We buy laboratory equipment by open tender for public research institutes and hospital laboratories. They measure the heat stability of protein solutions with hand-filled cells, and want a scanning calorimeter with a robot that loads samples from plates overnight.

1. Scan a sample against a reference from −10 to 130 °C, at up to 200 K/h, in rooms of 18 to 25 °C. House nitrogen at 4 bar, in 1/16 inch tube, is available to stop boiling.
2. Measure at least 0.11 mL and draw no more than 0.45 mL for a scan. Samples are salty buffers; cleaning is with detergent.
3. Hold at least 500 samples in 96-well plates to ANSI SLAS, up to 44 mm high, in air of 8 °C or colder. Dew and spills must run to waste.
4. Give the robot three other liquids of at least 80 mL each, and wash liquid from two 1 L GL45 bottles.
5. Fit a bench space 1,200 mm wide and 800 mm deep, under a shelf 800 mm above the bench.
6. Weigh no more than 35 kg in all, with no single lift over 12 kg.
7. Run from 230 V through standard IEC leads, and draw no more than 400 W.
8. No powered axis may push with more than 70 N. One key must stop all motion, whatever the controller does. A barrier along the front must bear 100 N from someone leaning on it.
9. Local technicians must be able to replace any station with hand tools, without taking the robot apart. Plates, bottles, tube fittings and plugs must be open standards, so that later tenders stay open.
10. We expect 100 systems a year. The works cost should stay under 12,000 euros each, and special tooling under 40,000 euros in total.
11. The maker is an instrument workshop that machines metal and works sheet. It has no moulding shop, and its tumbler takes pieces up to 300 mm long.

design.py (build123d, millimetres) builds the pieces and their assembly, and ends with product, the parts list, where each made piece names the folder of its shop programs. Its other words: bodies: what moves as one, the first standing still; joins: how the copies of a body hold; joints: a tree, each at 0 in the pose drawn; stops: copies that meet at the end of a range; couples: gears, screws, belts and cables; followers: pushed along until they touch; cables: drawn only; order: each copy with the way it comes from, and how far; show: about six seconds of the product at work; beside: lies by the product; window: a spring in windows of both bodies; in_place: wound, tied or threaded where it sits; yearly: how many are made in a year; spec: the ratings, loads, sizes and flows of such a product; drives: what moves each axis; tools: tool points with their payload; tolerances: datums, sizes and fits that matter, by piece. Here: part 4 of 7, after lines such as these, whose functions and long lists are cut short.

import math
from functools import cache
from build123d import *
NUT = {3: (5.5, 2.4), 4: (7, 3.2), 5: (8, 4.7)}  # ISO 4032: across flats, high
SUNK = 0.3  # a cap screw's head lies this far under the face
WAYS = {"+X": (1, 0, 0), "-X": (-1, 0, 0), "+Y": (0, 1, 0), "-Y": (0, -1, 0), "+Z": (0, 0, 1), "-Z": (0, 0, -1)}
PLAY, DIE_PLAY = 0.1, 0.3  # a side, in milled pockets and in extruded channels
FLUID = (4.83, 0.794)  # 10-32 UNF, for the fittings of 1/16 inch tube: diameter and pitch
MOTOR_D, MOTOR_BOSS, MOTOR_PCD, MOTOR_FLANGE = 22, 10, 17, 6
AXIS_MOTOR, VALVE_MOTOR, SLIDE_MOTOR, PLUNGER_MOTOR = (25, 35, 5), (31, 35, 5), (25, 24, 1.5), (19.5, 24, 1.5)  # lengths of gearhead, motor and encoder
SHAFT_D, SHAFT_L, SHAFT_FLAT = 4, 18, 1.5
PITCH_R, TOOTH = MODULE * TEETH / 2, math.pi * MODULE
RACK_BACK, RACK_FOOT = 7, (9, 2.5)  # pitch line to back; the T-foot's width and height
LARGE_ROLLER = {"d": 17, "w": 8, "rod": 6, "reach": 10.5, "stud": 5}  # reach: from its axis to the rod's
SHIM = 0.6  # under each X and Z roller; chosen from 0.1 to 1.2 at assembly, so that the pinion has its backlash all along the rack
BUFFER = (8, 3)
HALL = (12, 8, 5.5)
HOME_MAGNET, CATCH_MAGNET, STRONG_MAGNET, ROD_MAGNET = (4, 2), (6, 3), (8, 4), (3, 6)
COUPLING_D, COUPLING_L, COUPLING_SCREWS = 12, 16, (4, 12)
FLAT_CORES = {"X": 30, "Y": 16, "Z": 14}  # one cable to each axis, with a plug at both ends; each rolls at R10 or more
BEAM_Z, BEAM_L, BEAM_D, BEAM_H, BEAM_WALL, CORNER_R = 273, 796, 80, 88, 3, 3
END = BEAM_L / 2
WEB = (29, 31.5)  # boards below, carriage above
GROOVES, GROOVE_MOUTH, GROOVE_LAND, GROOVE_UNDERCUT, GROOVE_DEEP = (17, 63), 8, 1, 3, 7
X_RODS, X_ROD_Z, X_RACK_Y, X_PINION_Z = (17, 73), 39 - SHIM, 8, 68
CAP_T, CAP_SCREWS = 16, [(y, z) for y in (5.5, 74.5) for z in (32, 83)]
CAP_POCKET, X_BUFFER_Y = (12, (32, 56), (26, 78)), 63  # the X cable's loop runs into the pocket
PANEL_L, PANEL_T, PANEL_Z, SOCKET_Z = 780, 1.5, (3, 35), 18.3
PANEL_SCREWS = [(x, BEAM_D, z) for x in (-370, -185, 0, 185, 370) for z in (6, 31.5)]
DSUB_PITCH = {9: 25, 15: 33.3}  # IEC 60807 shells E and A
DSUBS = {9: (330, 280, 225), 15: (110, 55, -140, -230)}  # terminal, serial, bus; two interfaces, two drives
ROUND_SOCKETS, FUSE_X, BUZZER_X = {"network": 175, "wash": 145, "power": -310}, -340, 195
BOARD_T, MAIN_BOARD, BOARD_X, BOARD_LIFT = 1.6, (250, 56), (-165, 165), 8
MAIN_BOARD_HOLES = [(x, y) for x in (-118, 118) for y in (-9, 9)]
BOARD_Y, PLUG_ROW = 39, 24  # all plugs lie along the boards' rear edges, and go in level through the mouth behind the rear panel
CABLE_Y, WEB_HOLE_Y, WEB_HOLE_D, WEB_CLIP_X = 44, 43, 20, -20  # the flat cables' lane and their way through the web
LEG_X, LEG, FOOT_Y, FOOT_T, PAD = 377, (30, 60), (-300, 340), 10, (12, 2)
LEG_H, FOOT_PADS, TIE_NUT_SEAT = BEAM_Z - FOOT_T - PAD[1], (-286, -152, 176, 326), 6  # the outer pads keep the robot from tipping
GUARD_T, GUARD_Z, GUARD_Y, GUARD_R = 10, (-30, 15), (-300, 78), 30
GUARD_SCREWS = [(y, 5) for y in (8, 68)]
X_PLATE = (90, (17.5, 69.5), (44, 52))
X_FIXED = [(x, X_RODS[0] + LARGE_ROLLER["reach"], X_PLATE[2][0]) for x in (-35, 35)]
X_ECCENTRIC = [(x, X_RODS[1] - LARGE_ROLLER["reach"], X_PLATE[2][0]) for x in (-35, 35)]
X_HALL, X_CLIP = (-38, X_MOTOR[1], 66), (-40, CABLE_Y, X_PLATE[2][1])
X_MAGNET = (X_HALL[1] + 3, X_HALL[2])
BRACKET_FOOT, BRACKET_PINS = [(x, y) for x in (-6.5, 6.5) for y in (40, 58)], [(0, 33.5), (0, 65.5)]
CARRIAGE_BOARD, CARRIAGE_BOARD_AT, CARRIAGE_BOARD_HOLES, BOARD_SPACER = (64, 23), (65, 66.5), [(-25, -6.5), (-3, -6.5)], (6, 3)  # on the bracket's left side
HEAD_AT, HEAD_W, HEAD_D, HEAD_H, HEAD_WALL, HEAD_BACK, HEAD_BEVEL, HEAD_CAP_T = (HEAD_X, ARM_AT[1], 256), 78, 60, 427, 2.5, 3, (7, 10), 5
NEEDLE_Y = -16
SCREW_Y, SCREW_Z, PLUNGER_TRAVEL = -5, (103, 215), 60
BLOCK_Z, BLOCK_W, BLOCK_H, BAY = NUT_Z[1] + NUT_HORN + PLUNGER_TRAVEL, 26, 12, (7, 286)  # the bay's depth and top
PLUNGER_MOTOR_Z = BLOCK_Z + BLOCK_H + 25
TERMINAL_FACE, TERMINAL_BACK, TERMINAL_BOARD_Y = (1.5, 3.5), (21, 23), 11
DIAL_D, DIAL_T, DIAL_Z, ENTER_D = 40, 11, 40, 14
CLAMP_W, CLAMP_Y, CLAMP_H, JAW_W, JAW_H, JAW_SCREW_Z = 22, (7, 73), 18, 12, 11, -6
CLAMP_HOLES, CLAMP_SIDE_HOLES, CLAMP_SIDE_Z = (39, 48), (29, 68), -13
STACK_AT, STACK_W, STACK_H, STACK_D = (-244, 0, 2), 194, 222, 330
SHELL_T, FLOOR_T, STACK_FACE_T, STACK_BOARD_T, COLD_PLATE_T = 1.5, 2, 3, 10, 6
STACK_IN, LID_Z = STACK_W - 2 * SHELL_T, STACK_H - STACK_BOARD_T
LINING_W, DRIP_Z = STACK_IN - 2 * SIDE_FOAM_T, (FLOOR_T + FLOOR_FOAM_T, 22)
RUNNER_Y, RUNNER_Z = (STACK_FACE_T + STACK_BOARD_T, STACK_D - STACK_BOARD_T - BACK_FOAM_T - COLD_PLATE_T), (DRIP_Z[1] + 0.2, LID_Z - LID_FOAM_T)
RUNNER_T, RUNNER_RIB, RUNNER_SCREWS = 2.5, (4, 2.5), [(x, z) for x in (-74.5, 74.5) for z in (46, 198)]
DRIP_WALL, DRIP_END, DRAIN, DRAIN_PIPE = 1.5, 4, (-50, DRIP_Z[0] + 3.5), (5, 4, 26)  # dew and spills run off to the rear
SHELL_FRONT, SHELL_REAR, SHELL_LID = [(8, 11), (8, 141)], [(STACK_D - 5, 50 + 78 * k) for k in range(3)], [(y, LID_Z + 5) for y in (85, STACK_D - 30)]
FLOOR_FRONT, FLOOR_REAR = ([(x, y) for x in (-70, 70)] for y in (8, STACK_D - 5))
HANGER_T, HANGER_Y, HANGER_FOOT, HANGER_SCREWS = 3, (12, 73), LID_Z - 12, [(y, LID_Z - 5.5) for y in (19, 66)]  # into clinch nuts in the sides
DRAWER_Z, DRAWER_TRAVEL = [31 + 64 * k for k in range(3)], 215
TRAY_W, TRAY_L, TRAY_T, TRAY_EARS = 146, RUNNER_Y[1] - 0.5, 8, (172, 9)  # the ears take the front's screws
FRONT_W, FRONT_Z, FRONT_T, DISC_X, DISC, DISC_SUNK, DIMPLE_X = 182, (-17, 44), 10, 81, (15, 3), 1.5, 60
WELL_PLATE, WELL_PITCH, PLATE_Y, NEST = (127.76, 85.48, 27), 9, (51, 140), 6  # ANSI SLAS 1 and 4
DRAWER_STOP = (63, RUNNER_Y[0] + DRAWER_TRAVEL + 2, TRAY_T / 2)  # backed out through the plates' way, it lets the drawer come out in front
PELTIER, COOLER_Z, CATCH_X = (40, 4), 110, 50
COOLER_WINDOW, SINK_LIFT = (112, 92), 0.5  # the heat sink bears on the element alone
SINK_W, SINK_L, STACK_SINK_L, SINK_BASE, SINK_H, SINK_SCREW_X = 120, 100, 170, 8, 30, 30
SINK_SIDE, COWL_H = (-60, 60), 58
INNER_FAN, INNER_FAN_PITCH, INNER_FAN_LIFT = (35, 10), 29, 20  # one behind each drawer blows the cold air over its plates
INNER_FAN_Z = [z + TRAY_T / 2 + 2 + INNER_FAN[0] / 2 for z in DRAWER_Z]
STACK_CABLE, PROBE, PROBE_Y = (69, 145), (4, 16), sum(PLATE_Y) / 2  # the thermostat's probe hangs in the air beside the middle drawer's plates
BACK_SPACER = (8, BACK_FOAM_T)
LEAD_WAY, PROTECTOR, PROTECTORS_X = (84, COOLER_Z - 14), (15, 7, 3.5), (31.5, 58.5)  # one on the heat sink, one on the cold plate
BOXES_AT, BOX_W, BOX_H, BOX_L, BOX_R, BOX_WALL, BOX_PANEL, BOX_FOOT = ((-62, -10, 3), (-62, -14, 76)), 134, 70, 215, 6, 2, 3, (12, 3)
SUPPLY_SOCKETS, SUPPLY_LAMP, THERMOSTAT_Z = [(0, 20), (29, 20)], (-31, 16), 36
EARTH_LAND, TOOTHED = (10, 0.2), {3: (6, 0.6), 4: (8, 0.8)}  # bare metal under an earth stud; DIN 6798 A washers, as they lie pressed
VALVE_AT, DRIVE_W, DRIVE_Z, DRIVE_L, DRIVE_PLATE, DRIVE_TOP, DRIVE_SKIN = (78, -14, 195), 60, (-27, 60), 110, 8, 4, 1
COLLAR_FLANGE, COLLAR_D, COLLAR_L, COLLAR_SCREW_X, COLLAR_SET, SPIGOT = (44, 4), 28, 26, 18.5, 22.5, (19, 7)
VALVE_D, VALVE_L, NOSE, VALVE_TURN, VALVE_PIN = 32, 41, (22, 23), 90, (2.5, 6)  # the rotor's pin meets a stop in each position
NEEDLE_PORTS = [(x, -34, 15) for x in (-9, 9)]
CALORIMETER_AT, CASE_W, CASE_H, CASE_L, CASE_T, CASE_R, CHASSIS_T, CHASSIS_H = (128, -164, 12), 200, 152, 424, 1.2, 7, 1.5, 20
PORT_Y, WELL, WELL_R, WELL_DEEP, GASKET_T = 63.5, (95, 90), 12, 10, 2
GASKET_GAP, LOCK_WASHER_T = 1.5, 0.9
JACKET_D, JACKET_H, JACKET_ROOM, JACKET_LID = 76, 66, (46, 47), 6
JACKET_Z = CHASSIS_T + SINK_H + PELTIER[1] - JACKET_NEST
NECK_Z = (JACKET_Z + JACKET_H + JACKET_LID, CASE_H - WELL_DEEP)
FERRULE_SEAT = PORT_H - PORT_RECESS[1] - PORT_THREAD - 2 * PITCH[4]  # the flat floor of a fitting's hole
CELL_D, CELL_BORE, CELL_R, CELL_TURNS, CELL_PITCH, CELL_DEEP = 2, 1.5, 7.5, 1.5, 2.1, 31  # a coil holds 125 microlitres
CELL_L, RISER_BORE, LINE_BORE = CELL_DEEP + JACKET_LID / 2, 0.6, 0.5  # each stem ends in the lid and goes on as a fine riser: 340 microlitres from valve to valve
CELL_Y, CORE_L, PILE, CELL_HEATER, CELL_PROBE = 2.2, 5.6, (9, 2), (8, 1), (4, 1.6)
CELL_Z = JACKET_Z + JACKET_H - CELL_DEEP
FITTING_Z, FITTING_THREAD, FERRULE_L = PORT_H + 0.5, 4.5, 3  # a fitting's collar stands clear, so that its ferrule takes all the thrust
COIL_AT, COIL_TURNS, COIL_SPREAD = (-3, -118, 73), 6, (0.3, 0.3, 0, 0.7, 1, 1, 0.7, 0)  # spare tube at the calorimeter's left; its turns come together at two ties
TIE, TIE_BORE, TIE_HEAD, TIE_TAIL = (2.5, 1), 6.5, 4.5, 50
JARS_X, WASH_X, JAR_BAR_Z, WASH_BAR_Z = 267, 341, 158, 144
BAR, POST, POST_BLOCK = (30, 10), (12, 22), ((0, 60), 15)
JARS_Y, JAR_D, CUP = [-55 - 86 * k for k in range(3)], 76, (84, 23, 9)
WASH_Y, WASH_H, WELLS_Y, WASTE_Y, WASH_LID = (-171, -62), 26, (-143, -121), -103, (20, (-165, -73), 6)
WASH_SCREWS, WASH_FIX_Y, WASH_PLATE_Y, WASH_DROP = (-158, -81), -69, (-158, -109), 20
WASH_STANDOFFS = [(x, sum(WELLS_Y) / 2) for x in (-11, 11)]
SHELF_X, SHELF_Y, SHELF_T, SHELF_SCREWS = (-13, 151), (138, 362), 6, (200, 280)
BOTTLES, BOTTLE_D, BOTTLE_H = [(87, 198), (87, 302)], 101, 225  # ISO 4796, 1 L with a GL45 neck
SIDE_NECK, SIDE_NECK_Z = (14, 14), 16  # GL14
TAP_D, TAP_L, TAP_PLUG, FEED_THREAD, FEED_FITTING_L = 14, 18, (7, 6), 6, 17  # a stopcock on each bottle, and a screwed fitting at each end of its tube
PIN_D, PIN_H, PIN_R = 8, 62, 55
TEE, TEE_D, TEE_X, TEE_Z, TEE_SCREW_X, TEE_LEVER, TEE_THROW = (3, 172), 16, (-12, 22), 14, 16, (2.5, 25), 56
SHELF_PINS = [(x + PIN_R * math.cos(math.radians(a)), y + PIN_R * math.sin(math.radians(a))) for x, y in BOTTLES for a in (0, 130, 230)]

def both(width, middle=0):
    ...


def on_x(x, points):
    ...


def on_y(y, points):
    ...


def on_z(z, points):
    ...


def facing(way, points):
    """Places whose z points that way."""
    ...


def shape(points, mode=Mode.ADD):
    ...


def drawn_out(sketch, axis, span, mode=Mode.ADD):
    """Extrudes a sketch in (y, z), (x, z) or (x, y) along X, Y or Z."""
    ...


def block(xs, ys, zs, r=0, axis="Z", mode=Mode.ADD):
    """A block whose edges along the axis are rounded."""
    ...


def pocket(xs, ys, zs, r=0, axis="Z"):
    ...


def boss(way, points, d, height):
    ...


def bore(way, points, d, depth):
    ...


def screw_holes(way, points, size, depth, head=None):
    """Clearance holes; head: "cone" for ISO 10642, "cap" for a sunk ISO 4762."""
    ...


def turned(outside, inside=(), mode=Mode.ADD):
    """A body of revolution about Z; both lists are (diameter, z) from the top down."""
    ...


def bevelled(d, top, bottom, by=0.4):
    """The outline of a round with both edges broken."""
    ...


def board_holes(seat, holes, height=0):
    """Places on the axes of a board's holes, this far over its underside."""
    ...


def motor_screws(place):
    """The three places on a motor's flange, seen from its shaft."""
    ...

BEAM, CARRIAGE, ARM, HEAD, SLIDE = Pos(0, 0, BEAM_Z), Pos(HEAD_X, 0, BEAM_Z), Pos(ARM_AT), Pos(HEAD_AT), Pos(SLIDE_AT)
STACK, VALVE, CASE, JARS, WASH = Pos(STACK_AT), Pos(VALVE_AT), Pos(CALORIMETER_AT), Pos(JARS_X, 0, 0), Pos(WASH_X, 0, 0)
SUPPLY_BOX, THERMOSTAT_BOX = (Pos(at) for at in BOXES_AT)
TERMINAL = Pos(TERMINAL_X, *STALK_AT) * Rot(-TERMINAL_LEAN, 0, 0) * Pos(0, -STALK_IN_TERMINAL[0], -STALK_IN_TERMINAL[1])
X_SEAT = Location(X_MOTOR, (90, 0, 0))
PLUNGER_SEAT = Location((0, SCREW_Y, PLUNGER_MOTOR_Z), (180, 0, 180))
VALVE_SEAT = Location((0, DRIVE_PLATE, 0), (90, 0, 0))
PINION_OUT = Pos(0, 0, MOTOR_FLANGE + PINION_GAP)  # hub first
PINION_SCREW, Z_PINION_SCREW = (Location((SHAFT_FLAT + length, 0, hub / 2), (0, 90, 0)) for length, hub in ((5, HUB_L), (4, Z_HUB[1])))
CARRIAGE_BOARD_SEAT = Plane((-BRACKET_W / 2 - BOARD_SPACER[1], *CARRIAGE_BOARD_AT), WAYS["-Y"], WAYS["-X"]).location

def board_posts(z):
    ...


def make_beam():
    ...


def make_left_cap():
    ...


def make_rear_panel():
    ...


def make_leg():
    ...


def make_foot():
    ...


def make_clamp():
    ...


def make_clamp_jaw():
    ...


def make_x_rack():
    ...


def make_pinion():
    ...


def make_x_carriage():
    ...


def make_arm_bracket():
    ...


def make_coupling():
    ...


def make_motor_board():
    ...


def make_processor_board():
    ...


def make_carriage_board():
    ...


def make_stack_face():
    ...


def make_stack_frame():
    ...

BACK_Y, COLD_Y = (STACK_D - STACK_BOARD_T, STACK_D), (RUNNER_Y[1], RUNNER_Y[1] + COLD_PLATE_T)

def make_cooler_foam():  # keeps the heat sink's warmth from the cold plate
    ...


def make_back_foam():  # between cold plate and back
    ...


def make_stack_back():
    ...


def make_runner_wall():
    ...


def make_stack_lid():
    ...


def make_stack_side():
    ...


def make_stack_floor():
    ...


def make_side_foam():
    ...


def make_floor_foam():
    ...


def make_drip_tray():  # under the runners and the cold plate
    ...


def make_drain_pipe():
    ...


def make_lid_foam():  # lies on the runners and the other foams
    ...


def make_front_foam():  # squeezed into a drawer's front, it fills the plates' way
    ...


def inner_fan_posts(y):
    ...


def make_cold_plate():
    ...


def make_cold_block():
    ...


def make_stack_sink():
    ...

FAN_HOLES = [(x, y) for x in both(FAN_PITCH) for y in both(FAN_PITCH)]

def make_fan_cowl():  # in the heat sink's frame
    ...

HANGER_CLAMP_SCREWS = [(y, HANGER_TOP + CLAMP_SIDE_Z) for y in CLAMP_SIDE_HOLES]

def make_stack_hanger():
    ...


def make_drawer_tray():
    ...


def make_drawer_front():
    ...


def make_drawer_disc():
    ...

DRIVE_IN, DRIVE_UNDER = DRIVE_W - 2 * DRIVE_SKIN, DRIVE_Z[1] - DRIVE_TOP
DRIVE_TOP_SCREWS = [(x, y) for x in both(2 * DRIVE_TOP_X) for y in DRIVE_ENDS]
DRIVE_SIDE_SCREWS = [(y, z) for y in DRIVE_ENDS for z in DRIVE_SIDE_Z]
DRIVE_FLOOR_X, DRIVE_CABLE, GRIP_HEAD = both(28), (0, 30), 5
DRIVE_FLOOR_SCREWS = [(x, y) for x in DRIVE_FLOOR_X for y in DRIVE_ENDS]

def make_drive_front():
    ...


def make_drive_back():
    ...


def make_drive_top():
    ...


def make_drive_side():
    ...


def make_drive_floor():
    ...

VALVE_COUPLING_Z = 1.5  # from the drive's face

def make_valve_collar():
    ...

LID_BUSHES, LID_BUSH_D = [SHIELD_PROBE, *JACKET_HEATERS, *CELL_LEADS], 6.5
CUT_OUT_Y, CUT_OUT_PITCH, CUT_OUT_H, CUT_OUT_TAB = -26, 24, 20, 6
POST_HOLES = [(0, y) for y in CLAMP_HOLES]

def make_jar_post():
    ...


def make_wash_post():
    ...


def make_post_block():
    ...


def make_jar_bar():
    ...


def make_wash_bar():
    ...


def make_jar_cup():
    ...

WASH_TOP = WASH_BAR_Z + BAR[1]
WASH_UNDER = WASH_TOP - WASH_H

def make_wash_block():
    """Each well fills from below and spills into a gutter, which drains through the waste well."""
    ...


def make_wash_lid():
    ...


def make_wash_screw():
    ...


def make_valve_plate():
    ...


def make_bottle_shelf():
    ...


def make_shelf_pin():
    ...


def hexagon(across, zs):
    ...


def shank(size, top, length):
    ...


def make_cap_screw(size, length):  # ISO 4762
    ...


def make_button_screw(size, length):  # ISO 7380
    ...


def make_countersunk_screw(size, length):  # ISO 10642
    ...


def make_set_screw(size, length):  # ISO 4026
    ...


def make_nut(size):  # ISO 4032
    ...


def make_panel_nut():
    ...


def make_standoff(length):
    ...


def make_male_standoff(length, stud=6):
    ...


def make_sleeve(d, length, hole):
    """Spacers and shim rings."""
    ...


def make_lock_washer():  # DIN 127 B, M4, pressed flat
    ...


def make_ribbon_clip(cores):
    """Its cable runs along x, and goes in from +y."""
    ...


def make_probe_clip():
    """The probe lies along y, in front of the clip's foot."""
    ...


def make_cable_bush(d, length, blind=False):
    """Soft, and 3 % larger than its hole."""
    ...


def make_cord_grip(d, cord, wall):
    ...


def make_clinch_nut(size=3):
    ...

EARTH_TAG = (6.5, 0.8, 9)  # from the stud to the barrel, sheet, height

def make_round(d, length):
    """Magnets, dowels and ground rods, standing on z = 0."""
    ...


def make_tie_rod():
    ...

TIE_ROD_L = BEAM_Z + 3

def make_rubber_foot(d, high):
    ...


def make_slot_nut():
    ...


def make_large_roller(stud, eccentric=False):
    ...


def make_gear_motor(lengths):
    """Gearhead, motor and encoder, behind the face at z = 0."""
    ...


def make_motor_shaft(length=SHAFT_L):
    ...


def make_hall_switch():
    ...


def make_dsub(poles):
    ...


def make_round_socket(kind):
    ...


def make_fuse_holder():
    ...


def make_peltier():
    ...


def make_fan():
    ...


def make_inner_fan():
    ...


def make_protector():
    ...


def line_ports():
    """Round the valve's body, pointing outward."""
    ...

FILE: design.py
@cache
def make_valve_body():
    """In the drive's frame."""
    nose, face = -COLLAR_L - VALVE_L, -COLLAR_L
    with BuildPart() as valve:
        boss("-Y", [(0, face + SPIGOT[1], 0)], SPIGOT[0], SPIGOT[1])
        boss("-Y", [(0, face, 0)], VALVE_D, VALVE_L)
        boss("-Y", [(0, nose, 0)], *NOSE)
        chamfer(valve.edges().filter_by(GeomType.CIRCLE).filter_by(lambda e: e.center().Y < nose + 1 and (e.radius > NOSE[0] / 2 + 1 or e.center().Y < nose - 1)), 1.5)
        bore("+Y", [(0, face + SPIGOT[1], 0)], SHAFT_D + 0.1, 30.1)
        pocket((-VALVE_PIN[0] / 2, VALVE_PIN[1] + 0.5), (face + SPIGOT[1] - 3.2, face + SPIGOT[1]), (-VALVE_PIN[1] - 0.5, VALVE_PIN[0] / 2))  # the pin's quarter turn
        bore("-Y", [(12.8 * math.cos(math.radians(a)), nose, 12.8 * math.sin(math.radians(a))) for a in (10, 130, 250)], 1.6, 2)
        for x, y, z in NEEDLE_PORTS:
            bore("+Z", [(x, y, z + 2)], 10.4, 4)
            bore("+Z", [(x, y, z - 2)], 4, 6)
        with Locations(*line_ports()):
            Cylinder(FLUID[0] / 2, 12, mode=Mode.SUBTRACT)
            Cylinder(4, 2, align=(Align.CENTER, Align.CENTER, Align.MIN), mode=Mode.SUBTRACT)
    return valve.part


VALVE_SHAFT_END = SHAFT_L - DRIVE_PLATE + 0.5


@cache
def make_valve_rotor():
    """Along the motor's shaft, from the drive's face."""
    with BuildPart() as rotor:
        turned([(SHAFT_D, COLLAR_L - SPIGOT[1] + 30), (SHAFT_D, VALVE_SHAFT_END)])
        pocket((SHAFT_FLAT, SHAFT_D), both(SHAFT_D), (VALVE_SHAFT_END, VALVE_SHAFT_END + 6))
        boss("-Y", [(0, 0, COLLAR_L - SPIGOT[1] + 1.5)], *VALVE_PIN)
    return rotor.part


@cache
def make_needle_port():
    with BuildPart() as port:
        turned([(9, 6), (10, 5.5), (10, 0), *shank(4, 0, 5)], [(5, 6), (0.8, 3), (0.8, -5)])
    return port.part


@cache
def make_line_fitting():
    with BuildPart() as fitting:
        turned([(8, 22), (9.5, 21), (9.5, 13), (5, 5), (5, 0), *shank(FLUID[0], 0, 5)], [(1.7, 22), (1.7, -5)])
    return fitting.part


@cache
def make_short_fitting():
    with BuildPart() as fitting:
        hexagon(6.35, (4, 9))
        turned([(FLUID[0], 9), *shank(FLUID[0], 0, 5)])
        bore("+Z", [(0, 0, 9)], 1.7, 14)
    return fitting.part


FITTING_LEAN, FITTING_L = 12, 40


@cache
def make_cell_fitting():
    nose = FERRULE_SEAT - FITTING_Z
    with BuildPart() as fitting:
        turned([(5, 3), (5, 0), *shank(4, 0, FITTING_THREAD), (0.76 * 4, nose)])
        with Locations(Location((0, 0, 1.5), (0, -FITTING_LEAN, 0))):
            Cylinder(2, FITTING_L, align=(Align.CENTER, Align.CENTER, Align.MIN))
            with Locations((0, 0, FITTING_L - 5)):
                Cylinder(3.2, 10)
            Cylinder(LINE_BORE / 2, FITTING_L, align=(Align.CENTER, Align.CENTER, Align.MIN), mode=Mode.SUBTRACT)
            with Locations((0, 0, FITTING_L)):
                Cylinder(0.85, 10, mode=Mode.SUBTRACT)
        bore("-Z", [(0, 0, nose)], RISER_BORE, 1.8 - nose)
        bore("-Z", [(0, 0, nose)], CELL_D, FERRULE_L)  # its ferrule seals on the cell's riser
    return fitting.part


WASH_THREAD, WASH_INLET = 12, Rot(0, 0, 135) * Location((9.5, 0, -WASH_DROP - 10), (0, 90, 0))


@cache
def make_wash_valve():
    """Its stem screws up into the wash block, whose underside is z = 0, with PTFE tape on the thread. It is hollow, and takes 29 of the needle under the wash liquid."""
    under = -WASH_DROP - 2
    with BuildPart() as valve:
        turned([(5, WASH_THREAD), (6, WASH_THREAD - 0.5), (6, under), (19, under), (19, under - 15), (8, under - 15), (8, under - 41), (11, under - 41), (11, under - 42.5)],
               [(4.6, WASH_THREAD), (3, WASH_THREAD - 2), (3, under + 4), (1.5, under + 3), (1.5, under - 10)])
        with Locations(WASH_INLET):
            Cylinder(3, 2 * FEED_THREAD, mode=Mode.SUBTRACT)
            Cylinder(0.75, 19, mode=Mode.SUBTRACT)
    return valve.part


@cache
def make_feed_fitting():
    """Its nose presses a ferrule on the floor of its hole, and so shuts it on the tube."""
    with BuildPart() as fitting:
        turned([*bevelled(8, FEED_FITTING_L, FEED_THREAD + 2, 0.5), (6, FEED_THREAD + 2), (6, 0.7), (4.6, 0)], [(3.3, FEED_FITTING_L), (3.3, 2), (1.5, 2), (1.5, 0)])
    return fitting.part


@cache
def make_cable_tie():
    """Drawn tight about z, its tail along x."""
    (width, t), outside = TIE, TIE_BORE / 2 + TIE[1]
    with BuildPart() as tie:
        turned([(2 * outside, width / 2), (2 * outside, -width / 2)], [(TIE_BORE, width / 2), (TIE_BORE, -width / 2)])
        block((outside - t / 2, outside + TIE_HEAD), both(TIE_HEAD), both(TIE_HEAD), 0.8, "X")
        block((outside, outside + TIE_TAIL), both(t), both(width))
    return tie.part


@cache
def make_wash_coil():
    under = -WASH_DROP - 17
    with BuildPart() as coil:
        turned(bevelled(20, under, under - 26, 1), [(8, under), (8, under - 26)])
    return coil.part


@cache
def make_hose_barb():
    with BuildPart() as barb:
        turned([(5, WASH_THREAD), (6, WASH_THREAD - 0.5), (6, 0), (9, 0), (9, -4), (6, -4), (6, -10), (7, -10), (5.5, -15)], [(4, WASH_THREAD), (4, -15)])
    return barb.part


TEE_TOP, TEE_PIVOT = TEE_Z + TEE_D / 2, (0, 3 - TEE_D / 2, TEE_Z)


@cache
def make_tee_valve():
    (y, z), half = TEE_PIVOT[1:], math.radians(TEE_THROW / 2)
    with BuildPart() as tee:
        boss("+X", [(TEE_X[0], 0, TEE_Z)], TEE_D, TEE_X[1] - TEE_X[0])
        block(TEE_X, both(10), (0, TEE_Z))
        screw_holes("+Z", [(TEE_SCREW_X, 0, TEE_TOP)], 4, TEE_TOP, "cap")
        for way, port in (("-X", (TEE_X[0], 0, TEE_Z)), ("+Z", (0, 0, TEE_TOP))):
            bore(way, [port], FLUID[0], 6)
            bore(way, [port], 1.5, math.dist(port, (0, 0, TEE_Z)) + 0.5)
        with BuildSketch(mode=Mode.PRIVATE) as gate:
            shape([(y, z), *[(y - 8 * math.cos(half), z + s * 8 * math.sin(half)) for s in (-1, 1)]])
            offset(amount=TEE_LEVER[0] / 2)
        drawn_out(gate.sketch, "X", both(TEE_LEVER[0] + PLAY), Mode.SUBTRACT)
    return tee.part


@cache
def make_tee_lever():
    """From its pivot."""
    d, length = TEE_LEVER
    with BuildPart() as lever:
        turned([(d - 0.6, length), (d, length - 0.3), (d, 9), (d + 1.5, 8), (d + 1.5, 5), (d, 4.5), (d, 0)])
    return lever.part


@cache
def make_pin_cap():
    with BuildPart() as cap:
        turned([(PIN_D - 1, 2), (PIN_D + 2, 0.5), (PIN_D + 2, -14)])
        bore("-Z", [(0, 0, -14)], PIN_D - 0.3, 14)
    return cap.part


def vessel(d, shoulder, neck, neck_z, top, wall, slope):
    """Glass with a rounded shoulder and a short neck."""
    with BuildPart() as glass:
        with BuildSketch(Plane.XZ):
            for t, mode in ((0, Mode.ADD), (wall, Mode.SUBTRACT)):
                r, n = d / 2 - t, neck / 2 - t
                with BuildLine():
                    Polyline((n, neck_z - t), (n, top), (0, top), (0, t), (r - 4, t))
                    RadiusArc((r - 4, t), (r, t + 4), -4)
                    Line((r, t + 4), (r, shoulder))
                    Spline((r, shoulder), (n, neck_z - t), tangents=((0, 1), (-1, slope)), tangent_scalars=(0.5, 1))
                make_face(mode=mode)
        revolve(axis=Axis.Z)
    return glass.part


JAR_NECK, JAR_H, BOTTLE_NECK = 16, 39, 45  # the needle comes within 1.5 of a jar's floor
SIDE_NECK_END = (-BOTTLE_D / 2 - SIDE_NECK[1], 0, SIDE_NECK_Z)


@cache
def make_jar():
    return vessel(JAR_D, 23, JAR_NECK, 30, JAR_H, 2, 0.05)


@cache
def make_jar_cap():
    with BuildPart() as cap:
        turned([(20, 2.5), (22, 1.5), (22, -8)], [(7, 2.5), (7, 1.5)])
        bore("-Z", [(0, 0, -8)], JAR_NECK, 8)
    return cap.part


@cache
def make_bottle():
    with BuildPart() as bottle:
        add(vessel(BOTTLE_D, 140, BOTTLE_NECK, 192, BOTTLE_H, 2.5, 1.3))
        boss("-X", [(1.5 - BOTTLE_D / 2, 0, SIDE_NECK_Z)], SIDE_NECK[0], SIDE_NECK[1] + 1.5)
        bore("-X", [SIDE_NECK_END], 8, SIDE_NECK[1] + 4)
    return bottle.part


@cache
def make_stopcock():
    """Its cap screws on the bottle's side neck, whose end is z = 0, and seals on that end."""
    with BuildPart() as cock:
        turned([(TAP_D - 1, TAP_L), (TAP_D, TAP_L - 0.5), (TAP_D, 2), (19, 2), (20, 1), (20, -11)], [(6, TAP_L), (6, TAP_L - FEED_THREAD), (2, TAP_L - FEED_THREAD), (2, 0), (SIDE_NECK[0], 0), (SIDE_NECK[0], -11)])
        bore("+X", [(TAP_D / 2, 0, TAP_PLUG[1])], TAP_PLUG[0] + 0.04, TAP_D)
    return cock.part


@cache
def make_stopcock_plug():
    """Open; a quarter turn shuts it."""
    d, z = TAP_PLUG
    with BuildPart() as plug:
        boss("+X", [(-TAP_D / 2 - 2, 0, z)], d, TAP_D + 8)
        boss("-X", [(-TAP_D / 2, 0, z)], d + 1, 2)
        boss("+X", [(TAP_D / 2, 0, z)], d + 1, 4)
        block((TAP_D / 2 + 4, TAP_D / 2 + 9), both(3), both(18, z), 1, "X")
        bore("+Z", [(0, 0, TAP_L)], 2, TAP_L)
    return plug.part


@cache
def make_bottle_cap():
    with BuildPart() as cap:
        turned([(49, 3), (52, 1.5), (53, -18), (55, -18), (55, -22)])
        bore("-Z", [(0, 0, -22)], BOTTLE_NECK, 22)
        with Locations((0, 0, -7)):
            with PolarLocations(26.8, 36):
                Box(1.6, 1.6, 20, mode=Mode.SUBTRACT)  # grip
    return cap.part


@cache
def make_well_plate():
    length, width, high = WELL_PLATE
    with BuildPart() as plate:
        block(both(length), both(width), (0, high), 3.2)
        bore("+Z", [(WELL_PITCH * (i - 5.5), WELL_PITCH * (k - 3.5), high) for i in range(12) for k in range(8)], 7, high - 2)
    return plate.part


# ---- Places that several pieces share

def all_at(frame, places):
    return [frame * place for place in places]


def lifted(places, by):
    return [place * Pos(0, 0, by) for place in places]


def sunk(size):
    return -size - SUNK


def flange_screws(seat):
    return lifted(motor_screws(seat), MOTOR_FLANGE + sunk(2.5))


def coupling_screws(place):
    return [place * Location((SHAFT_FLAT + 4, 0, z), (0, 90, 0)) for z in COUPLING_SCREWS]


def coil_point(step, turn=0):
    """Eight steps make a turn of the spare tube; each turn lies further in and further forward."""
    t = math.radians(60 - 45 * step)
    return Vector(COIL_AT) + (25 * math.cos(t) + 4 * math.sin(t), 22 * math.cos(t) - 3 * turn, (71 - 4 * turn) * math.sin(t))


def coil_section(step, toward=(1, 0, 0)):
    """A plane across the coil's tubes."""
    along = coil_point(step + 1) - coil_point(step - 1)
    return Plane(coil_point(step), Vector(toward).project_to_plane(Plane((0, 0, 0), z_dir=along)), along).location


TIE_SEATS = [coil_section(7, (1, -0.4, 1)), coil_section(2, (-1, 1, 0))]


STACK_CLAMPS = [BEAM * Pos(STACK_AT[0] + x, 0, 0) for x in both(STACK_W - CLAMP_W)]

VALVE_CLAMP, JAR_CLAMP, WASH_CLAMP = (BEAM * Pos(x, 0, 0) for x in (VALVE_AT[0], JARS_X, WASH_X))
JAW_SCREW = facing("-Y", [(0, CLAMP_Y[0] - sunk(4), JAW_SCREW_Z)])[0]
CLAMP_SCREWS = facing("+Z", [(0, y, sunk(4)) for y in CLAMP_HOLES])
DRAWERS = [STACK * Pos(0, 0, z) for z in DRAWER_Z]
STACK_SINK = STACK * facing("+Y", [(0, STACK_D + SINK_LIFT, COOLER_Z)])[0]
SINK_WASHERS = [Pos(x, 0, SINK_BASE) for x in both(2 * SINK_SCREW_X)]
SINK_SCREWS = lifted(SINK_WASHERS, LOCK_WASHER_T)
MAIN_BOARDS = [BEAM * Pos(x, BOARD_Y, BEAM_WALL + BOARD_LIFT) for x in BOARD_X]
PLUNGER_COUPLING = SLIDE * PLUNGER_SEAT * Pos(0, 0, PLUNGER_MOTOR_Z - BLOCK_Z - BLOCK_H - COUPLING_L)
PLUNGER_BEARINGS = [SLIDE * Pos(0, SCREW_Y, BLOCK_Z), SLIDE * Location((0, SCREW_Y, BLOCK_Z + BLOCK_H), (180, 0, 0))]
SYRINGE = SLIDE * Pos(0, NEEDLE_Y, 0)
VALVE_FACE = VALVE * Rot(90, 0, 0)
VALVE_SHAFT = VALVE_FACE * Rot(0, 0, 90)
ENCODER = TERMINAL * facing("-Y", [(0, TERMINAL_BOARD_Y, DIAL_Z)])[0]
THERMOSTAT_SEAT = THERMOSTAT_BOX * facing("-Y", [(0, 0, THERMOSTAT_Z)])[0]
JACKET_SEAT, PORT_SEAT = CASE * Pos(0, PORT_Y, JACKET_Z), CASE * Pos(0, PORT_Y, NECK_Z[1] + 2)
CELL_SEATS = [CASE * Pos(0, PORT_Y, CELL_Z) * Rot(0, 0, a) for a in (0, 180)]  # the reference cell behind, the sample cell in front
CORE_FACE = PILE[1] / 2 + CORE_L
CELL_PROBE_Z = (CELL_HEATER[0] + CELL_PROBE[1]) / 2 + 0.1
CUT_OUT_SEAT = JACKET_SEAT * Pos(0, CUT_OUT_Y, JACKET_H + JACKET_LID)
JAR_SEATS = [JARS * Pos(0, y, JAR_BAR_Z + BAR[1]) for y in JARS_Y]
SHELF = WASH * Pos(0, 0, WASH_TOP)
TEE_SEAT = SHELF * Pos(*TEE, SHELF_T)
LAMP_SEAT = SUPPLY_BOX * facing("-Y", on_y(BOX_PANEL + 1, [SUPPLY_LAMP]))[0]
PROTECTOR_Z = LEAD_WAY[1] + 1
INNER_FAN_Y = COLD_Y[0] - INNER_FAN_LIFT
PROBE_SEAT = STACK * Pos(on_y(PROBE_Y, [STACK_CABLE])[0])
SHIELD_SEAT = JACKET_SEAT * Pos(0, 0, JACKET_H)
STOPCOCKS = [SHELF * Pos(x, y, SHELF_T) * facing("-X", [SIDE_NECK_END])[0] for x, y in BOTTLES]
TAP_FITTINGS = lifted(STOPCOCKS, TAP_L - FEED_THREAD)
VALVE_FITTINGS = [WASH * Pos(0, y, WASH_UNDER) * WASH_INLET * Pos(0, 0, -FEED_THREAD) for y in WELLS_Y]
GUARD_SEATS = [at for way, x in zip(("-X", "+X"), both(BEAM_L + 2 * (CAP_T - GUARD_T))) for at in all_at(BEAM, facing(way, on_x(x, GUARD_SCREWS)))]
HEAD_SIDE, Z_CABLE_Y = HEAD_WALL - HEAD_W / 2, -HEAD_BACK - 4.75


def panel_place(x):
    return BEAM * facing("+Y", [(x, BEAM_D, SOCKET_Z)])[0]


def box_back(frame, at):
    return frame * facing("+Y", on_y(BOX_L, [at]))[0]


def case_back(at):
    return CASE * facing("+Y", on_y(CASE_L, [at]))[0]


def inside(place, depth):
    """Behind a panel, pointing inward."""
    return place * Location((0, 0, -depth), (180, 0, 0))


def on_stud(place, panel, k):
    """What lies on an earth stud: toothed washer, tag, lock washer and nut."""
    return inside(place, panel - EARTH_LAND[1] + sum((TOOTHED[4][1], EARTH_TAG[1], LOCK_WASHER_T)[:k]))


def cover_screws(way, points, lift=0):
    return all_at(CASE, lifted(facing(way, on_x(WAYS[way][0] * CASE_W / 2, points)), lift))


def ears(place, pitch, height):
    return [place * Pos(x, 0, height) for x in both(pitch)]


if __name__ == "__main__":
    assembly = Compound(children=[
        # Beam with its guides, carriage and boards
        BEAM * make_beam(),  # Beam-1
        BEAM * facing("-Z", [(0, WEB_HOLE_Y, WEB[0])])[0] * make_cable_bush(WEB_HOLE_D, WEB[1] - WEB[0]),  # Web bush-1
        BEAM * facing("-Z", [(0, WEB_HOLE_Y, 0)])[0] * make_cable_bush(WEB_HOLE_D, BEAM_WALL, True),  # Blanking plug-1
        BEAM * Pos(WEB_CLIP_X, CABLE_Y, WEB[1]) * make_ribbon_clip(FLAT_CORES["X"]),  # Ribbon clip-1
        *[at * make_round(LARGE_ROLLER["rod"], BEAM_L) for at in all_at(BEAM, facing("+X", [(-END, y, X_ROD_Z) for y in X_RODS]))],  # X rod
        BEAM * Pos(-END, X_RACK_Y, X_PINION_Z - PITCH_R - RACK_BACK) * make_x_rack(),  # X rack-1
        CARRIAGE * make_x_carriage(),  # X carriage-1
        CARRIAGE * Pos(X_CLIP) * make_ribbon_clip(FLAT_CORES["X"]),  # Ribbon clip-2
        *[at * make_sleeve(10, SHIM, 5.1) for at in all_at(CARRIAGE, facing("-Z", X_FIXED + X_ECCENTRIC))],  # Large shim
        *[at * make_large_roller(7.5) for at in all_at(CARRIAGE, lifted(facing("-Z", X_FIXED), SHIM))],  # Large roller
        *[at * make_large_roller(14.5, True) for at in all_at(CARRIAGE, lifted(facing("-Z", X_ECCENTRIC), SHIM))],  # Large eccentric roller
        *[at * make_nut(5) for at in all_at(CARRIAGE, facing("+Z", [(x, y, X_PLATE[2][1]) for x, y, _ in X_ECCENTRIC]))],  # Large roller nut
        CARRIAGE * X_SEAT * make_gear_motor(AXIS_MOTOR),  # X motor-1
        CARRIAGE * X_SEAT * make_motor_shaft(),  # X motor shaft-1
        *[at * make_cap_screw(2.5, 8) for at in flange_screws(CARRIAGE * X_SEAT)],  # Motor screw
        CARRIAGE * X_SEAT * PINION_OUT * make_pinion(),  # Pinion-1
        CARRIAGE * X_SEAT * PINION_OUT * PINION_SCREW * make_set_screw(3, 5),  # Pinion screw-1
        CARRIAGE * facing("+Y", [X_HALL])[0] * make_hall_switch(),  # Hall switch-1
        CARRIAGE * facing("+Y", [X_HALL])[0] * Pos(0, 0, HALL[2]) * make_cap_screw(2.5, 8),  # Hall screw-1
        *[CARRIAGE * Pos(x, y, X_PLATE[2][0]) * make_round(3, 12) for x, y in BRACKET_PINS],  # Bracket pin
        CARRIAGE * make_arm_bracket(),  # Arm bracket-1
        *[at * make_cap_screw(4, 12) for at in all_at(CARRIAGE, lifted(facing("-Z", on_z(X_PLATE[2][0], BRACKET_FOOT)), sunk(4)))],  # Bracket screw
        CARRIAGE * CARRIAGE_BOARD_SEAT * make_carriage_board(),  # Carriage board-1
        *[at * make_sleeve(*BOARD_SPACER, 3.2) for at in board_holes(CARRIAGE * CARRIAGE_BOARD_SEAT, CARRIAGE_BOARD_HOLES, -BOARD_SPACER[1])],  # Board spacer
        *[at * make_button_screw(3, 10) for at in board_holes(CARRIAGE * CARRIAGE_BOARD_SEAT, CARRIAGE_BOARD_HOLES, BOARD_T)],  # Carriage board screw
        MAIN_BOARDS[0] * make_motor_board(),  # Motor board-1
        *[MAIN_BOARDS[0] * Pos(x, y, -BOARD_LIFT) * make_standoff(BOARD_LIFT) for x, y in MAIN_BOARD_HOLES],  # Standoff
        *[MAIN_BOARDS[0] * Pos(x, y, BOARD_T) * make_button_screw(3, 5) for x, y in MAIN_BOARD_HOLES],  # Board screw
        MAIN_BOARDS[1] * make_processor_board(),  # Processor board-1
        *[MAIN_BOARDS[1] * Pos(x, y, -BOARD_LIFT) * make_standoff(BOARD_LIFT) for x, y in MAIN_BOARD_HOLES],  # Standoff
        *[MAIN_BOARDS[1] * Pos(x, y, BOARD_T) * make_button_screw(3, 5) for x, y in MAIN_BOARD_HOLES],  # Board screw
        *[at * make_countersunk_screw(3, 6) for at in all_at(BEAM, facing("-Z", board_posts(0)))],  # Floor screw
        BEAM * make_rear_panel(),  # Rear panel-1
        *[panel_place(x) * make_dsub(9) for x in DSUBS[9]],  # Socket 9
        *[p * make_male_standoff(5, 5) for x in DSUBS[9] for p in ears(panel_place(x), DSUB_PITCH[9], 0.8)],  # Jack screw
        *[p * make_nut(3) for x in DSUBS[9] for p in ears(inside(panel_place(x), PANEL_T), DSUB_PITCH[9], 0)],  # Small nut
        *[panel_place(x) * make_dsub(15) for x in DSUBS[15]],  # Socket 15
        *[p * make_male_standoff(5, 5) for x in DSUBS[15] for p in ears(panel_place(x), DSUB_PITCH[15], 0.8)],  # Jack screw
        *[p * make_nut(3) for x in DSUBS[15] for p in ears(inside(panel_place(x), PANEL_T), DSUB_PITCH[15], 0)],  # Small nut
        panel_place(ROUND_SOCKETS["network"]) * make_round_socket("network"),  # Network socket-1
        panel_place(ROUND_SOCKETS["wash"]) * make_round_socket("wash"),  # Wash socket-1
        panel_place(ROUND_SOCKETS["power"]) * make_round_socket("power"),  # Round socket-1
        panel_place(FUSE_X) * make_fuse_holder(),  # Fuse holder-1
        *[panel_place(x) * Pos(0, 0, -PANEL_T - 2.5) * make_panel_nut() for x in (*ROUND_SOCKETS.values(), FUSE_X)],  # Panel nut
        *[at * make_button_screw(3, 5) for at in all_at(BEAM, facing("+Y", PANEL_SCREWS))],  # Panel screw
        # Valve and its drive
        VALVE * make_drive_front(),  # Drive front-1
        VALVE * VALVE_SEAT * make_gear_motor(VALVE_MOTOR),  # Valve motor-1
        VALVE * VALVE_SEAT * Rot(0, 0, 90) * make_motor_shaft(),  # Valve motor shaft-1
        *[at * make_cap_screw(2.5, 8) for at in flange_screws(VALVE * VALVE_SEAT)],  # Valve motor screw
        VALVE_SHAFT * Pos(0, 0, VALVE_COUPLING_Z) * make_coupling(),  # Coupling-1
        coupling_screws(VALVE_SHAFT * Pos(0, 0, VALVE_COUPLING_Z))[0] * make_set_screw(3, 4),  # Coupling screw-1
        VALVE_FACE * make_valve_collar(),  # Valve collar-1
        *[at * make_cap_screw(3, 12) for at in ears(VALVE_FACE, 2 * COLLAR_SCREW_X, COLLAR_FLANGE[1])],  # Collar screw
        VALVE * make_valve_body(),  # Valve body-1
        VALVE_SHAFT * make_valve_rotor(),  # Valve rotor-1
        coupling_screws(VALVE_SHAFT * Pos(0, 0, VALVE_COUPLING_Z))[1] * make_set_screw(3, 4),  # Coupling screw-2
        VALVE * Pos(0, -COLLAR_SET, SPIGOT[0] / 2 + 6) * make_set_screw(4, 6),  # Valve set screw-1
        *[VALVE * Pos(x, y, z - 2) * make_needle_port() for x, y, z in NEEDLE_PORTS],  # Needle port
        *[VALVE * at * make_line_fitting() for at in line_ports()[:2]],  # Tan fitting
        *[VALVE * at * make_short_fitting() for at in line_ports()[2:]],  # Short fitting
        VALVE * make_drive_top(),  # Drive top-1
        VALVE * make_drive_back(),  # Drive back-1
        VALVE * facing("+Y", on_y(DRIVE_L - GRIP_HEAD, [DRIVE_CABLE]))[0] * make_cord_grip(10, 5, DRIVE_PLATE - GRIP_HEAD),  # Large cord grip-1
        *[at * make_countersunk_screw(3, 10) for at in all_at(VALVE, facing("+Z", on_z(DRIVE_Z[1], DRIVE_TOP_SCREWS)))],  # Drive top screw
        VALVE * make_drive_floor(),  # Drive floor-1
        *[at * make_button_screw(2.5, 5) for at in all_at(VALVE, facing("-Z", on_z(DRIVE_Z[0], DRIVE_FLOOR_SCREWS)))],  # Drive cover screw
        VALVE * Pos(-DRIVE_W / 2, 0, 0) * make_drive_side(),  # Drive side-1
        VALVE * Pos(DRIVE_IN / 2, 0, 0) * make_drive_side(),  # Drive side-2
        *[at * make_button_screw(2.5, 5) for at in all_at(VALVE, facing("-X", on_x(-DRIVE_W / 2, DRIVE_SIDE_SCREWS)))],  # Drive cover screw
        *[at * make_button_screw(2.5, 5) for at in all_at(VALVE, facing("+X", on_x(DRIVE_W / 2, DRIVE_SIDE_SCREWS)))],  # Drive cover screw
        VALVE_CLAMP * make_clamp(),  # Clamp-1
        *[at * make_cap_screw(4, 18) for at in all_at(VALVE_CLAMP, CLAMP_SCREWS)],  # Drive clamp screw
        VALVE_CLAMP * make_clamp_jaw(),  # Clamp jaw-1
        VALVE_CLAMP * JAW_SCREW * make_cap_screw(4, 20),  # Jaw screw-1
        # Cooled stack with three drawers
        STACK * make_stack_frame(),  # Stack frame-1
        STACK * make_stack_face(),  # Stack face-1
        STACK * make_runner_wall(),  # Runner wall-1
        STACK * Pos(0, sum(RUNNER_Y), 0) * Rot(0, 0, 180) * make_runner_wall(),  # Runner wall-2
        *[at * make_countersunk_screw(3, 20) for at in all_at(STACK, facing("-Y", on_y(0, RUNNER_SCREWS)))],  # Face screw
        DRAWERS[2] * make_drawer_tray(),  # Drawer tray-1
        DRAWERS[2] * Pos(DRAWER_STOP) * make_cap_screw(4, 12),  # Drawer stop-1
        DRAWERS[2] * facing("-Y", [(CATCH_X, TRAY_L, 0)])[0] * make_round(*CATCH_MAGNET),  # Catch magnet-1
        *[DRAWERS[2] * Pos(0, y, TRAY_T / 2 - NEST) * make_well_plate() for y in PLATE_Y],  # Well plate
        DRAWERS[2] * make_drawer_front(),  # Drawer front-1
        DRAWERS[2] * make_front_foam(),  # Front foam-1
        *[at * make_drawer_disc() for at in all_at(DRAWERS[2], facing("-Y", [(x, DISC_SUNK - FRONT_T, 0) for x in both(2 * DISC_X)]))],  # Drawer disc
        *[at * make_countersunk_screw(4, 20) for at in all_at(DRAWERS[2], facing("-Y", [(x, DISC_SUNK - FRONT_T - DISC[1] - 0.3, 0) for x in both(2 * DISC_X)]))],  # Disc screw
        DRAWERS[1] * make_drawer_tray(),  # Drawer tray-2
        DRAWERS[1] * Pos(DRAWER_STOP) * make_cap_screw(4, 12),  # Drawer stop-2
        DRAWERS[1] * facing("-Y", [(CATCH_X, TRAY_L, 0)])[0] * make_round(*CATCH_MAGNET),  # Catch magnet-2
        *[DRAWERS[1] * Pos(0, y, TRAY_T / 2 - NEST) * make_well_plate() for y in PLATE_Y],  # Well plate
        DRAWERS[1] * make_drawer_front(),  # Drawer front-2
        DRAWERS[1] * make_front_foam(),  # Front foam-2
        *[at * make_drawer_disc() for at in all_at(DRAWERS[1], facing("-Y", [(x, DISC_SUNK - FRONT_T, 0) for x in both(2 * DISC_X)]))],  # Drawer disc
        *[at * make_countersunk_screw(4, 20) for at in all_at(DRAWERS[1], facing("-Y", [(x, DISC_SUNK - FRONT_T - DISC[1] - 0.3, 0) for x in both(2 * DISC_X)]))],  # Disc screw
        DRAWERS[0] * make_drawer_tray(),  # Drawer tray-3
        DRAWERS[0] * Pos(DRAWER_STOP) * make_cap_screw(4, 12),  # Drawer stop-3
        DRAWERS[0] * facing("-Y", [(CATCH_X, TRAY_L, 0)])[0] * make_round(*CATCH_MAGNET),  # Catch magnet-3
        *[DRAWERS[0] * Pos(0, y, TRAY_T / 2 - NEST) * make_well_plate() for y in PLATE_Y],  # Well plate
        DRAWERS[0] * make_drawer_front(),  # Drawer front-3
        DRAWERS[0] * make_front_foam(),  # Front foam-3
        *[at * make_drawer_disc() for at in all_at(DRAWERS[0], facing("-Y", [(x, DISC_SUNK - FRONT_T, 0) for x in both(2 * DISC_X)]))],  # Drawer disc
        *[at * make_countersunk_screw(4, 20) for at in all_at(DRAWERS[0], facing("-Y", [(x, DISC_SUNK - FRONT_T - DISC[1] - 0.3, 0) for x in both(2 * DISC_X)]))],  # Disc screw
        STACK * make_cold_plate(),  # Cold plate-1
        *[at * make_round(*CATCH_MAGNET) for at in all_at(STACK, facing("+Y", [(CATCH_X, COLD_Y[0], z) for z in DRAWER_Z]))],  # Catch magnet
        *[at * make_male_standoff(INNER_FAN_LIFT) for at in all_at(STACK, facing("-Y", inner_fan_posts(COLD_Y[0])))],  # Fan standoff
        *[at * make_inner_fan() for at in all_at(STACK, facing("-Y", [(0, INNER_FAN_Y, z) for z in INNER_FAN_Z]))],  # Inner fan
        *[at * make_button_screw(3, 16) for at in all_at(STACK, facing("-Y", inner_fan_posts(INNER_FAN_Y - INNER_FAN[1])))],  # Inner fan screw
        STACK * facing("+Y", on_y(COLD_Y[1], [STACK_CABLE]))[0] * make_cable_bush(LID_BUSH_D, COLD_PLATE_T),  # Plate bush-1
        STACK * make_back_foam(),  # Back foam-1
        *[at * make_sleeve(*BACK_SPACER, 3.2) for at in all_at(STACK, facing("+Y", on_y(COLD_Y[1], RUNNER_SCREWS)))],  # Back spacer
        STACK * make_stack_back(),  # Stack back-1
        *[at * make_cap_screw(3, 35) for at in all_at(STACK, facing("+Y", on_y(STACK_D, RUNNER_SCREWS)))],  # Stack back screw
        PROBE_SEAT * make_probe_clip(),  # Probe clip-1
        PROBE_SEAT * facing("-Y", [(0, 4, 0)])[0] * make_round(*PROBE),  # Probe-1
        STACK * make_cooler_foam(),  # Cooler foam-1
        STACK * facing("+Y", [(PROTECTORS_X[1], COLD_Y[1], PROTECTOR_Z)])[0] * make_protector(),  # Plate protector-1
        STACK * facing("-Y", [(PROTECTORS_X[0], STACK_D + SINK_LIFT, PROTECTOR_Z)])[0] * make_protector(),  # Sink protector-1
        STACK_SINK * Pos(0, 0, COLD_Y[1] - STACK_D - SINK_LIFT) * make_cold_block(),  # Cold block-1
        STACK_SINK * Pos(0, 0, -PELTIER[1]) * make_peltier(),  # Peltier element-1
        STACK_SINK * make_stack_sink(),  # Stack sink-1
        *[at * make_lock_washer() for at in all_at(STACK_SINK, SINK_WASHERS)],  # Lock washer
        *[at * make_cap_screw(4, 35) for at in all_at(STACK_SINK, SINK_SCREWS)],  # Sink screw
        STACK_SINK * make_fan_cowl(),  # Fan cowl-1
        STACK_SINK * Pos(0, 0, COWL_H - SHELL_T) * make_fan(),  # Fan-1
        *[STACK_SINK * Pos(x, y, COWL_H) * make_button_screw(4, 8) for x, y in FAN_HOLES],  # Fan screw
        *[at * make_button_screw(3, 6) for at in all_at(STACK_SINK, facing("-X", on_x(-(SINK_W + 2 * SHELL_T) / 2, [(y, SINK_H / 2) for y in SINK_SIDE])))],  # Cowl screw
        *[at * make_button_screw(3, 6) for at in all_at(STACK_SINK, facing("+X", on_x((SINK_W + 2 * SHELL_T) / 2, [(y, SINK_H / 2) for y in SINK_SIDE])))],  # Cowl screw
        STACK * make_stack_floor(),  # Stack floor-1
        STACK * Pos(0, 0, FLOOR_T) * make_floor_foam(),  # Floor foam-1
        STACK * make_drip_tray(),  # Drip tray-1
        STACK * facing("+Y", on_y(BACK_Y[0] - DRIP_END, [DRAIN]))[0] * make_drain_pipe(),  # Drain pipe-1
        *[at * make_countersunk_screw(3, 8) for at in all_at(STACK, facing("-Z", on_z(0, FLOOR_FRONT + FLOOR_REAR)))],  # Stack floor screw
        STACK * make_lid_foam(),  # Lid foam-1
        STACK * make_stack_lid(),  # Stack lid-1
        STACK * Pos(-STACK_W / 2, 0, 0) * make_stack_side(),  # Stack side-1
        STACK * Pos(-LINING_W / 2, 0, 0) * make_side_foam(),  # Side foam-1
        STACK * Pos(STACK_IN / 2, 0, 0) * make_stack_side(),  # Stack side-2
        STACK * Pos(STACK_IN / 2, 0, 0) * make_side_foam(),  # Side foam-2
        *[at * make_clinch_nut(4) for way, x in zip(("+X", "-X"), both(STACK_IN)) for at in all_at(STACK, facing(way, on_x(x, HANGER_SCREWS)))],  # Hanger nut
        *[at * make_button_screw(3, 8) for at in all_at(STACK, facing("-X", on_x(-STACK_W / 2, SHELL_FRONT + SHELL_REAR + SHELL_LID)))],  # Shell screw
        *[at * make_button_screw(3, 8) for at in all_at(STACK, facing("+X", on_x(STACK_W / 2, SHELL_FRONT + SHELL_REAR + SHELL_LID)))],  # Shell screw
        STACK * Pos(STACK_W / 2, 0, 0) * make_stack_hanger(),  # Stack hanger-1
        STACK * Pos(-STACK_W / 2 - HANGER_T, 0, 0) * make_stack_hanger(),  # Stack hanger-2
        *[at * make_button_screw(4, 8) for at in all_at(STACK, facing("-X", on_x(-(STACK_W + 2 * HANGER_T) / 2, HANGER_SCREWS)))],  # Hanger foot screw
        *[at * make_button_screw(4, 8) for at in all_at(STACK, facing("+X", on_x((STACK_W + 2 * HANGER_T) / 2, HANGER_SCREWS)))],  # Hanger foot screw
        STACK_CLAMPS[0] * make_clamp(),  # Clamp-2
        STACK_CLAMPS[0] * make_clamp_jaw(),  # Clamp jaw-2
        STACK_CLAMPS[0] * JAW_SCREW * make_cap_screw(4, 20),  # Jaw screw-2
        STACK_CLAMPS[1] * make_clamp(),  # Clamp-3
        STACK_CLAMPS[1] * make_clamp_jaw(),  # Clamp jaw-3
        STACK_CLAMPS[1] * JAW_SCREW * make_cap_screw(4, 20),  # Jaw screw-3
        *[at * make_button_screw(4, 16) for at in all_at(STACK, facing("-X", on_x(-(STACK_W + 2 * HANGER_T) / 2, HANGER_CLAMP_SCREWS)))],  # Hanger screw
        *[at * make_button_screw(4, 16) for at in all_at(STACK, facing("+X", on_x((STACK_W + 2 * HANGER_T) / 2, HANGER_CLAMP_SCREWS)))],  # Hanger screw
        # Solvent reservoirs, wash station and bottle shelf
        JARS * make_jar_post(),  # Jar post-1
        JAR_CLAMP * make_clamp(),  # Clamp-4
        *[at * make_cap_screw(4, 20) for at in all_at(JAR_CLAMP, CLAMP_SCREWS)],  # Clamp screw
        JAR_CLAMP * make_clamp_jaw(),  # Clamp jaw-4
        JAR_CLAMP * JAW_SCREW * make_cap_screw(4, 20),  # Jaw screw-4
        JARS * Pos(0, 0, JAR_BAR_Z + BAR[1]) * make_post_block(),  # Post block-1
        JARS * Pos(0, 0, JAR_BAR_Z) * make_jar_bar(),  # Jar bar-1
        *[at * make_cap_screw(4, 35) for at in all_at(JARS, facing("-Z", on_z(JAR_BAR_Z, POST_HOLES)))],  # Bar screw
        *[at * make_jar_cup() for at in JAR_SEATS],  # Jar cup

        *[at * make_countersunk_screw(4, 16) for at in lifted(JAR_SEATS, CUP[2])],  # Cup screw
        WASH * make_wash_post(),  # Wash post-1
        WASH_CLAMP * make_clamp(),  # Clamp-5
        *[at * make_cap_screw(4, 20) for at in all_at(WASH_CLAMP, CLAMP_SCREWS)],  # Clamp screw
        WASH_CLAMP * make_clamp_jaw(),  # Clamp jaw-5
        WASH_CLAMP * JAW_SCREW * make_cap_screw(4, 20),  # Jaw screw-5
        WASH * Pos(0, 0, WASH_BAR_Z + BAR[1]) * make_post_block(),  # Post block-2
        WASH * Pos(0, 0, WASH_BAR_Z) * make_wash_bar(),  # Wash bar-1
        *[at * make_cap_screw(4, 35) for at in all_at(WASH, facing("-Z", on_z(WASH_BAR_Z, POST_HOLES)))],  # Bar screw
        WASH * make_wash_block(),  # Wash block-1
        WASH * Pos(0, WASTE_Y, WASH_UNDER) * make_hose_barb(),  # Hose barb-1
        *[at * make_male_standoff(20) for at in all_at(WASH, facing("-Z", on_z(WASH_UNDER, WASH_STANDOFFS)))],  # Long standoff
        WASH * Pos(0, 0, WASH_UNDER - WASH_DROP) * make_valve_plate(),  # Valve plate-1
        *[at * make_button_screw(3, 6) for at in all_at(WASH, facing("-Z", on_z(WASH_UNDER - WASH_DROP - 2, WASH_STANDOFFS)))],  # Plate screw
        WASH * Pos(0, WELLS_Y[0], WASH_UNDER) * make_wash_valve(),  # Wash valve-1
        WASH * Pos(0, WELLS_Y[0], WASH_UNDER) * make_wash_coil(),  # Wash coil-1
        WASH * Pos(0, WELLS_Y[1], WASH_UNDER) * make_wash_valve(),  # Wash valve-2
        WASH * Pos(0, WELLS_Y[1], WASH_UNDER) * make_wash_coil(),  # Wash coil-2
        WASH * facing("-Z", [(0, WASH_FIX_Y, WASH_UNDER)])[0] * make_cap_screw(4, 25),  # Wash block screw-1
        SHELF * make_wash_lid(),  # Wash lid-1
        *[at * make_wash_screw() for at in all_at(SHELF, facing("-Z", [(0, y, WASH_LID[2]) for y in WASH_SCREWS]))],  # Wash screw
        *[at * make_feed_fitting() for at in VALVE_FITTINGS],  # Feed fitting
        SHELF * make_bottle_shelf(),  # Bottle shelf-1
        *[SHELF * Pos(0, y, SHELF_T) * make_countersunk_screw(4, 12) for y in SHELF_SCREWS],  # Shelf screw
        *[at * make_shelf_pin() for at in all_at(SHELF, facing("-Z", on_z(SHELF_T, SHELF_PINS)))],  # Shelf pin
        *[SHELF * Pos(x, y, SHELF_T + PIN_H) * make_pin_cap() for x, y in SHELF_PINS],  # Pin cap
        TEE_SEAT * make_tee_valve(),  # Gas tee-1
        TEE_SEAT * Location(TEE_PIVOT, (90 + TEE_THROW / 2, 0, 0)) * make_tee_lever(),  # Tee lever-1
        TEE_SEAT * Pos(TEE_SCREW_X, 0, TEE_TOP + sunk(4)) * make_cap_screw(4, 22),  # Tee screw-1
        TEE_SEAT * facing("-X", [(TEE_X[0], 0, TEE_Z)])[0] * make_line_fitting(),  # Black fitting-1
        TEE_SEAT * Pos(0, 0, TEE_TOP) * make_line_fitting(),  # Tan fitting-3
        # Legs, feet and end caps
        *[BEAM * Pos(-LEG_X, y, 0) * make_slot_nut() for y in GROOVES],  # Slot nut
        *[Pos(-LEG_X, y, TIE_ROD_L + 3) * make_tie_rod() for y in GROOVES],  # Tie rod
        Pos(-LEG_X, BEAM_D / 2, FOOT_T + PAD[1]) * make_leg(),  # Leg-1
        Pos(-LEG_X, 0, PAD[1]) * make_foot(),  # Foot-1
        *[Pos(-LEG_X, y, PAD[1] + TIE_NUT_SEAT - NUT[5][1]) * make_nut(5) for y in GROOVES],  # Tie nut
        *[Pos(-LEG_X, y, PAD[1]) * make_rubber_foot(*PAD) for y in FOOT_PADS],  # Foot pad
        *[BEAM * Pos(LEG_X, y, 0) * make_slot_nut() for y in GROOVES],  # Slot nut
        *[Pos(LEG_X, y, TIE_ROD_L + 3) * make_tie_rod() for y in GROOVES],  # Tie rod
        Pos(LEG_X, BEAM_D / 2, FOOT_T + PAD[1]) * Rot(0, 0, 180) * make_leg(),  # Leg-2
        Pos(LEG_X, 0, PAD[1]) * make_foot(),  # Foot-2
        *[Pos(LEG_X, y, PAD[1] + TIE_NUT_SEAT - NUT[5][1]) * make_nut(5) for y in GROOVES],  # Tie nut
        *[Pos(LEG_X, y, PAD[1]) * make_rubber_foot(*PAD) for y in FOOT_PADS],  # Foot pad
        BEAM * Pos(-END, 0, 0) * make_left_cap(),  # Left cap-1
        BEAM * facing("-X", [(-END, X_BUFFER_Y, sum(X_PLATE[2]) / 2)])[0] * make_rubber_foot(*BUFFER),  # Buffer-1
        BEAM * facing("-X", on_x(-END, [X_MAGNET]))[0] * make_round(*HOME_MAGNET),  # Small magnet-1
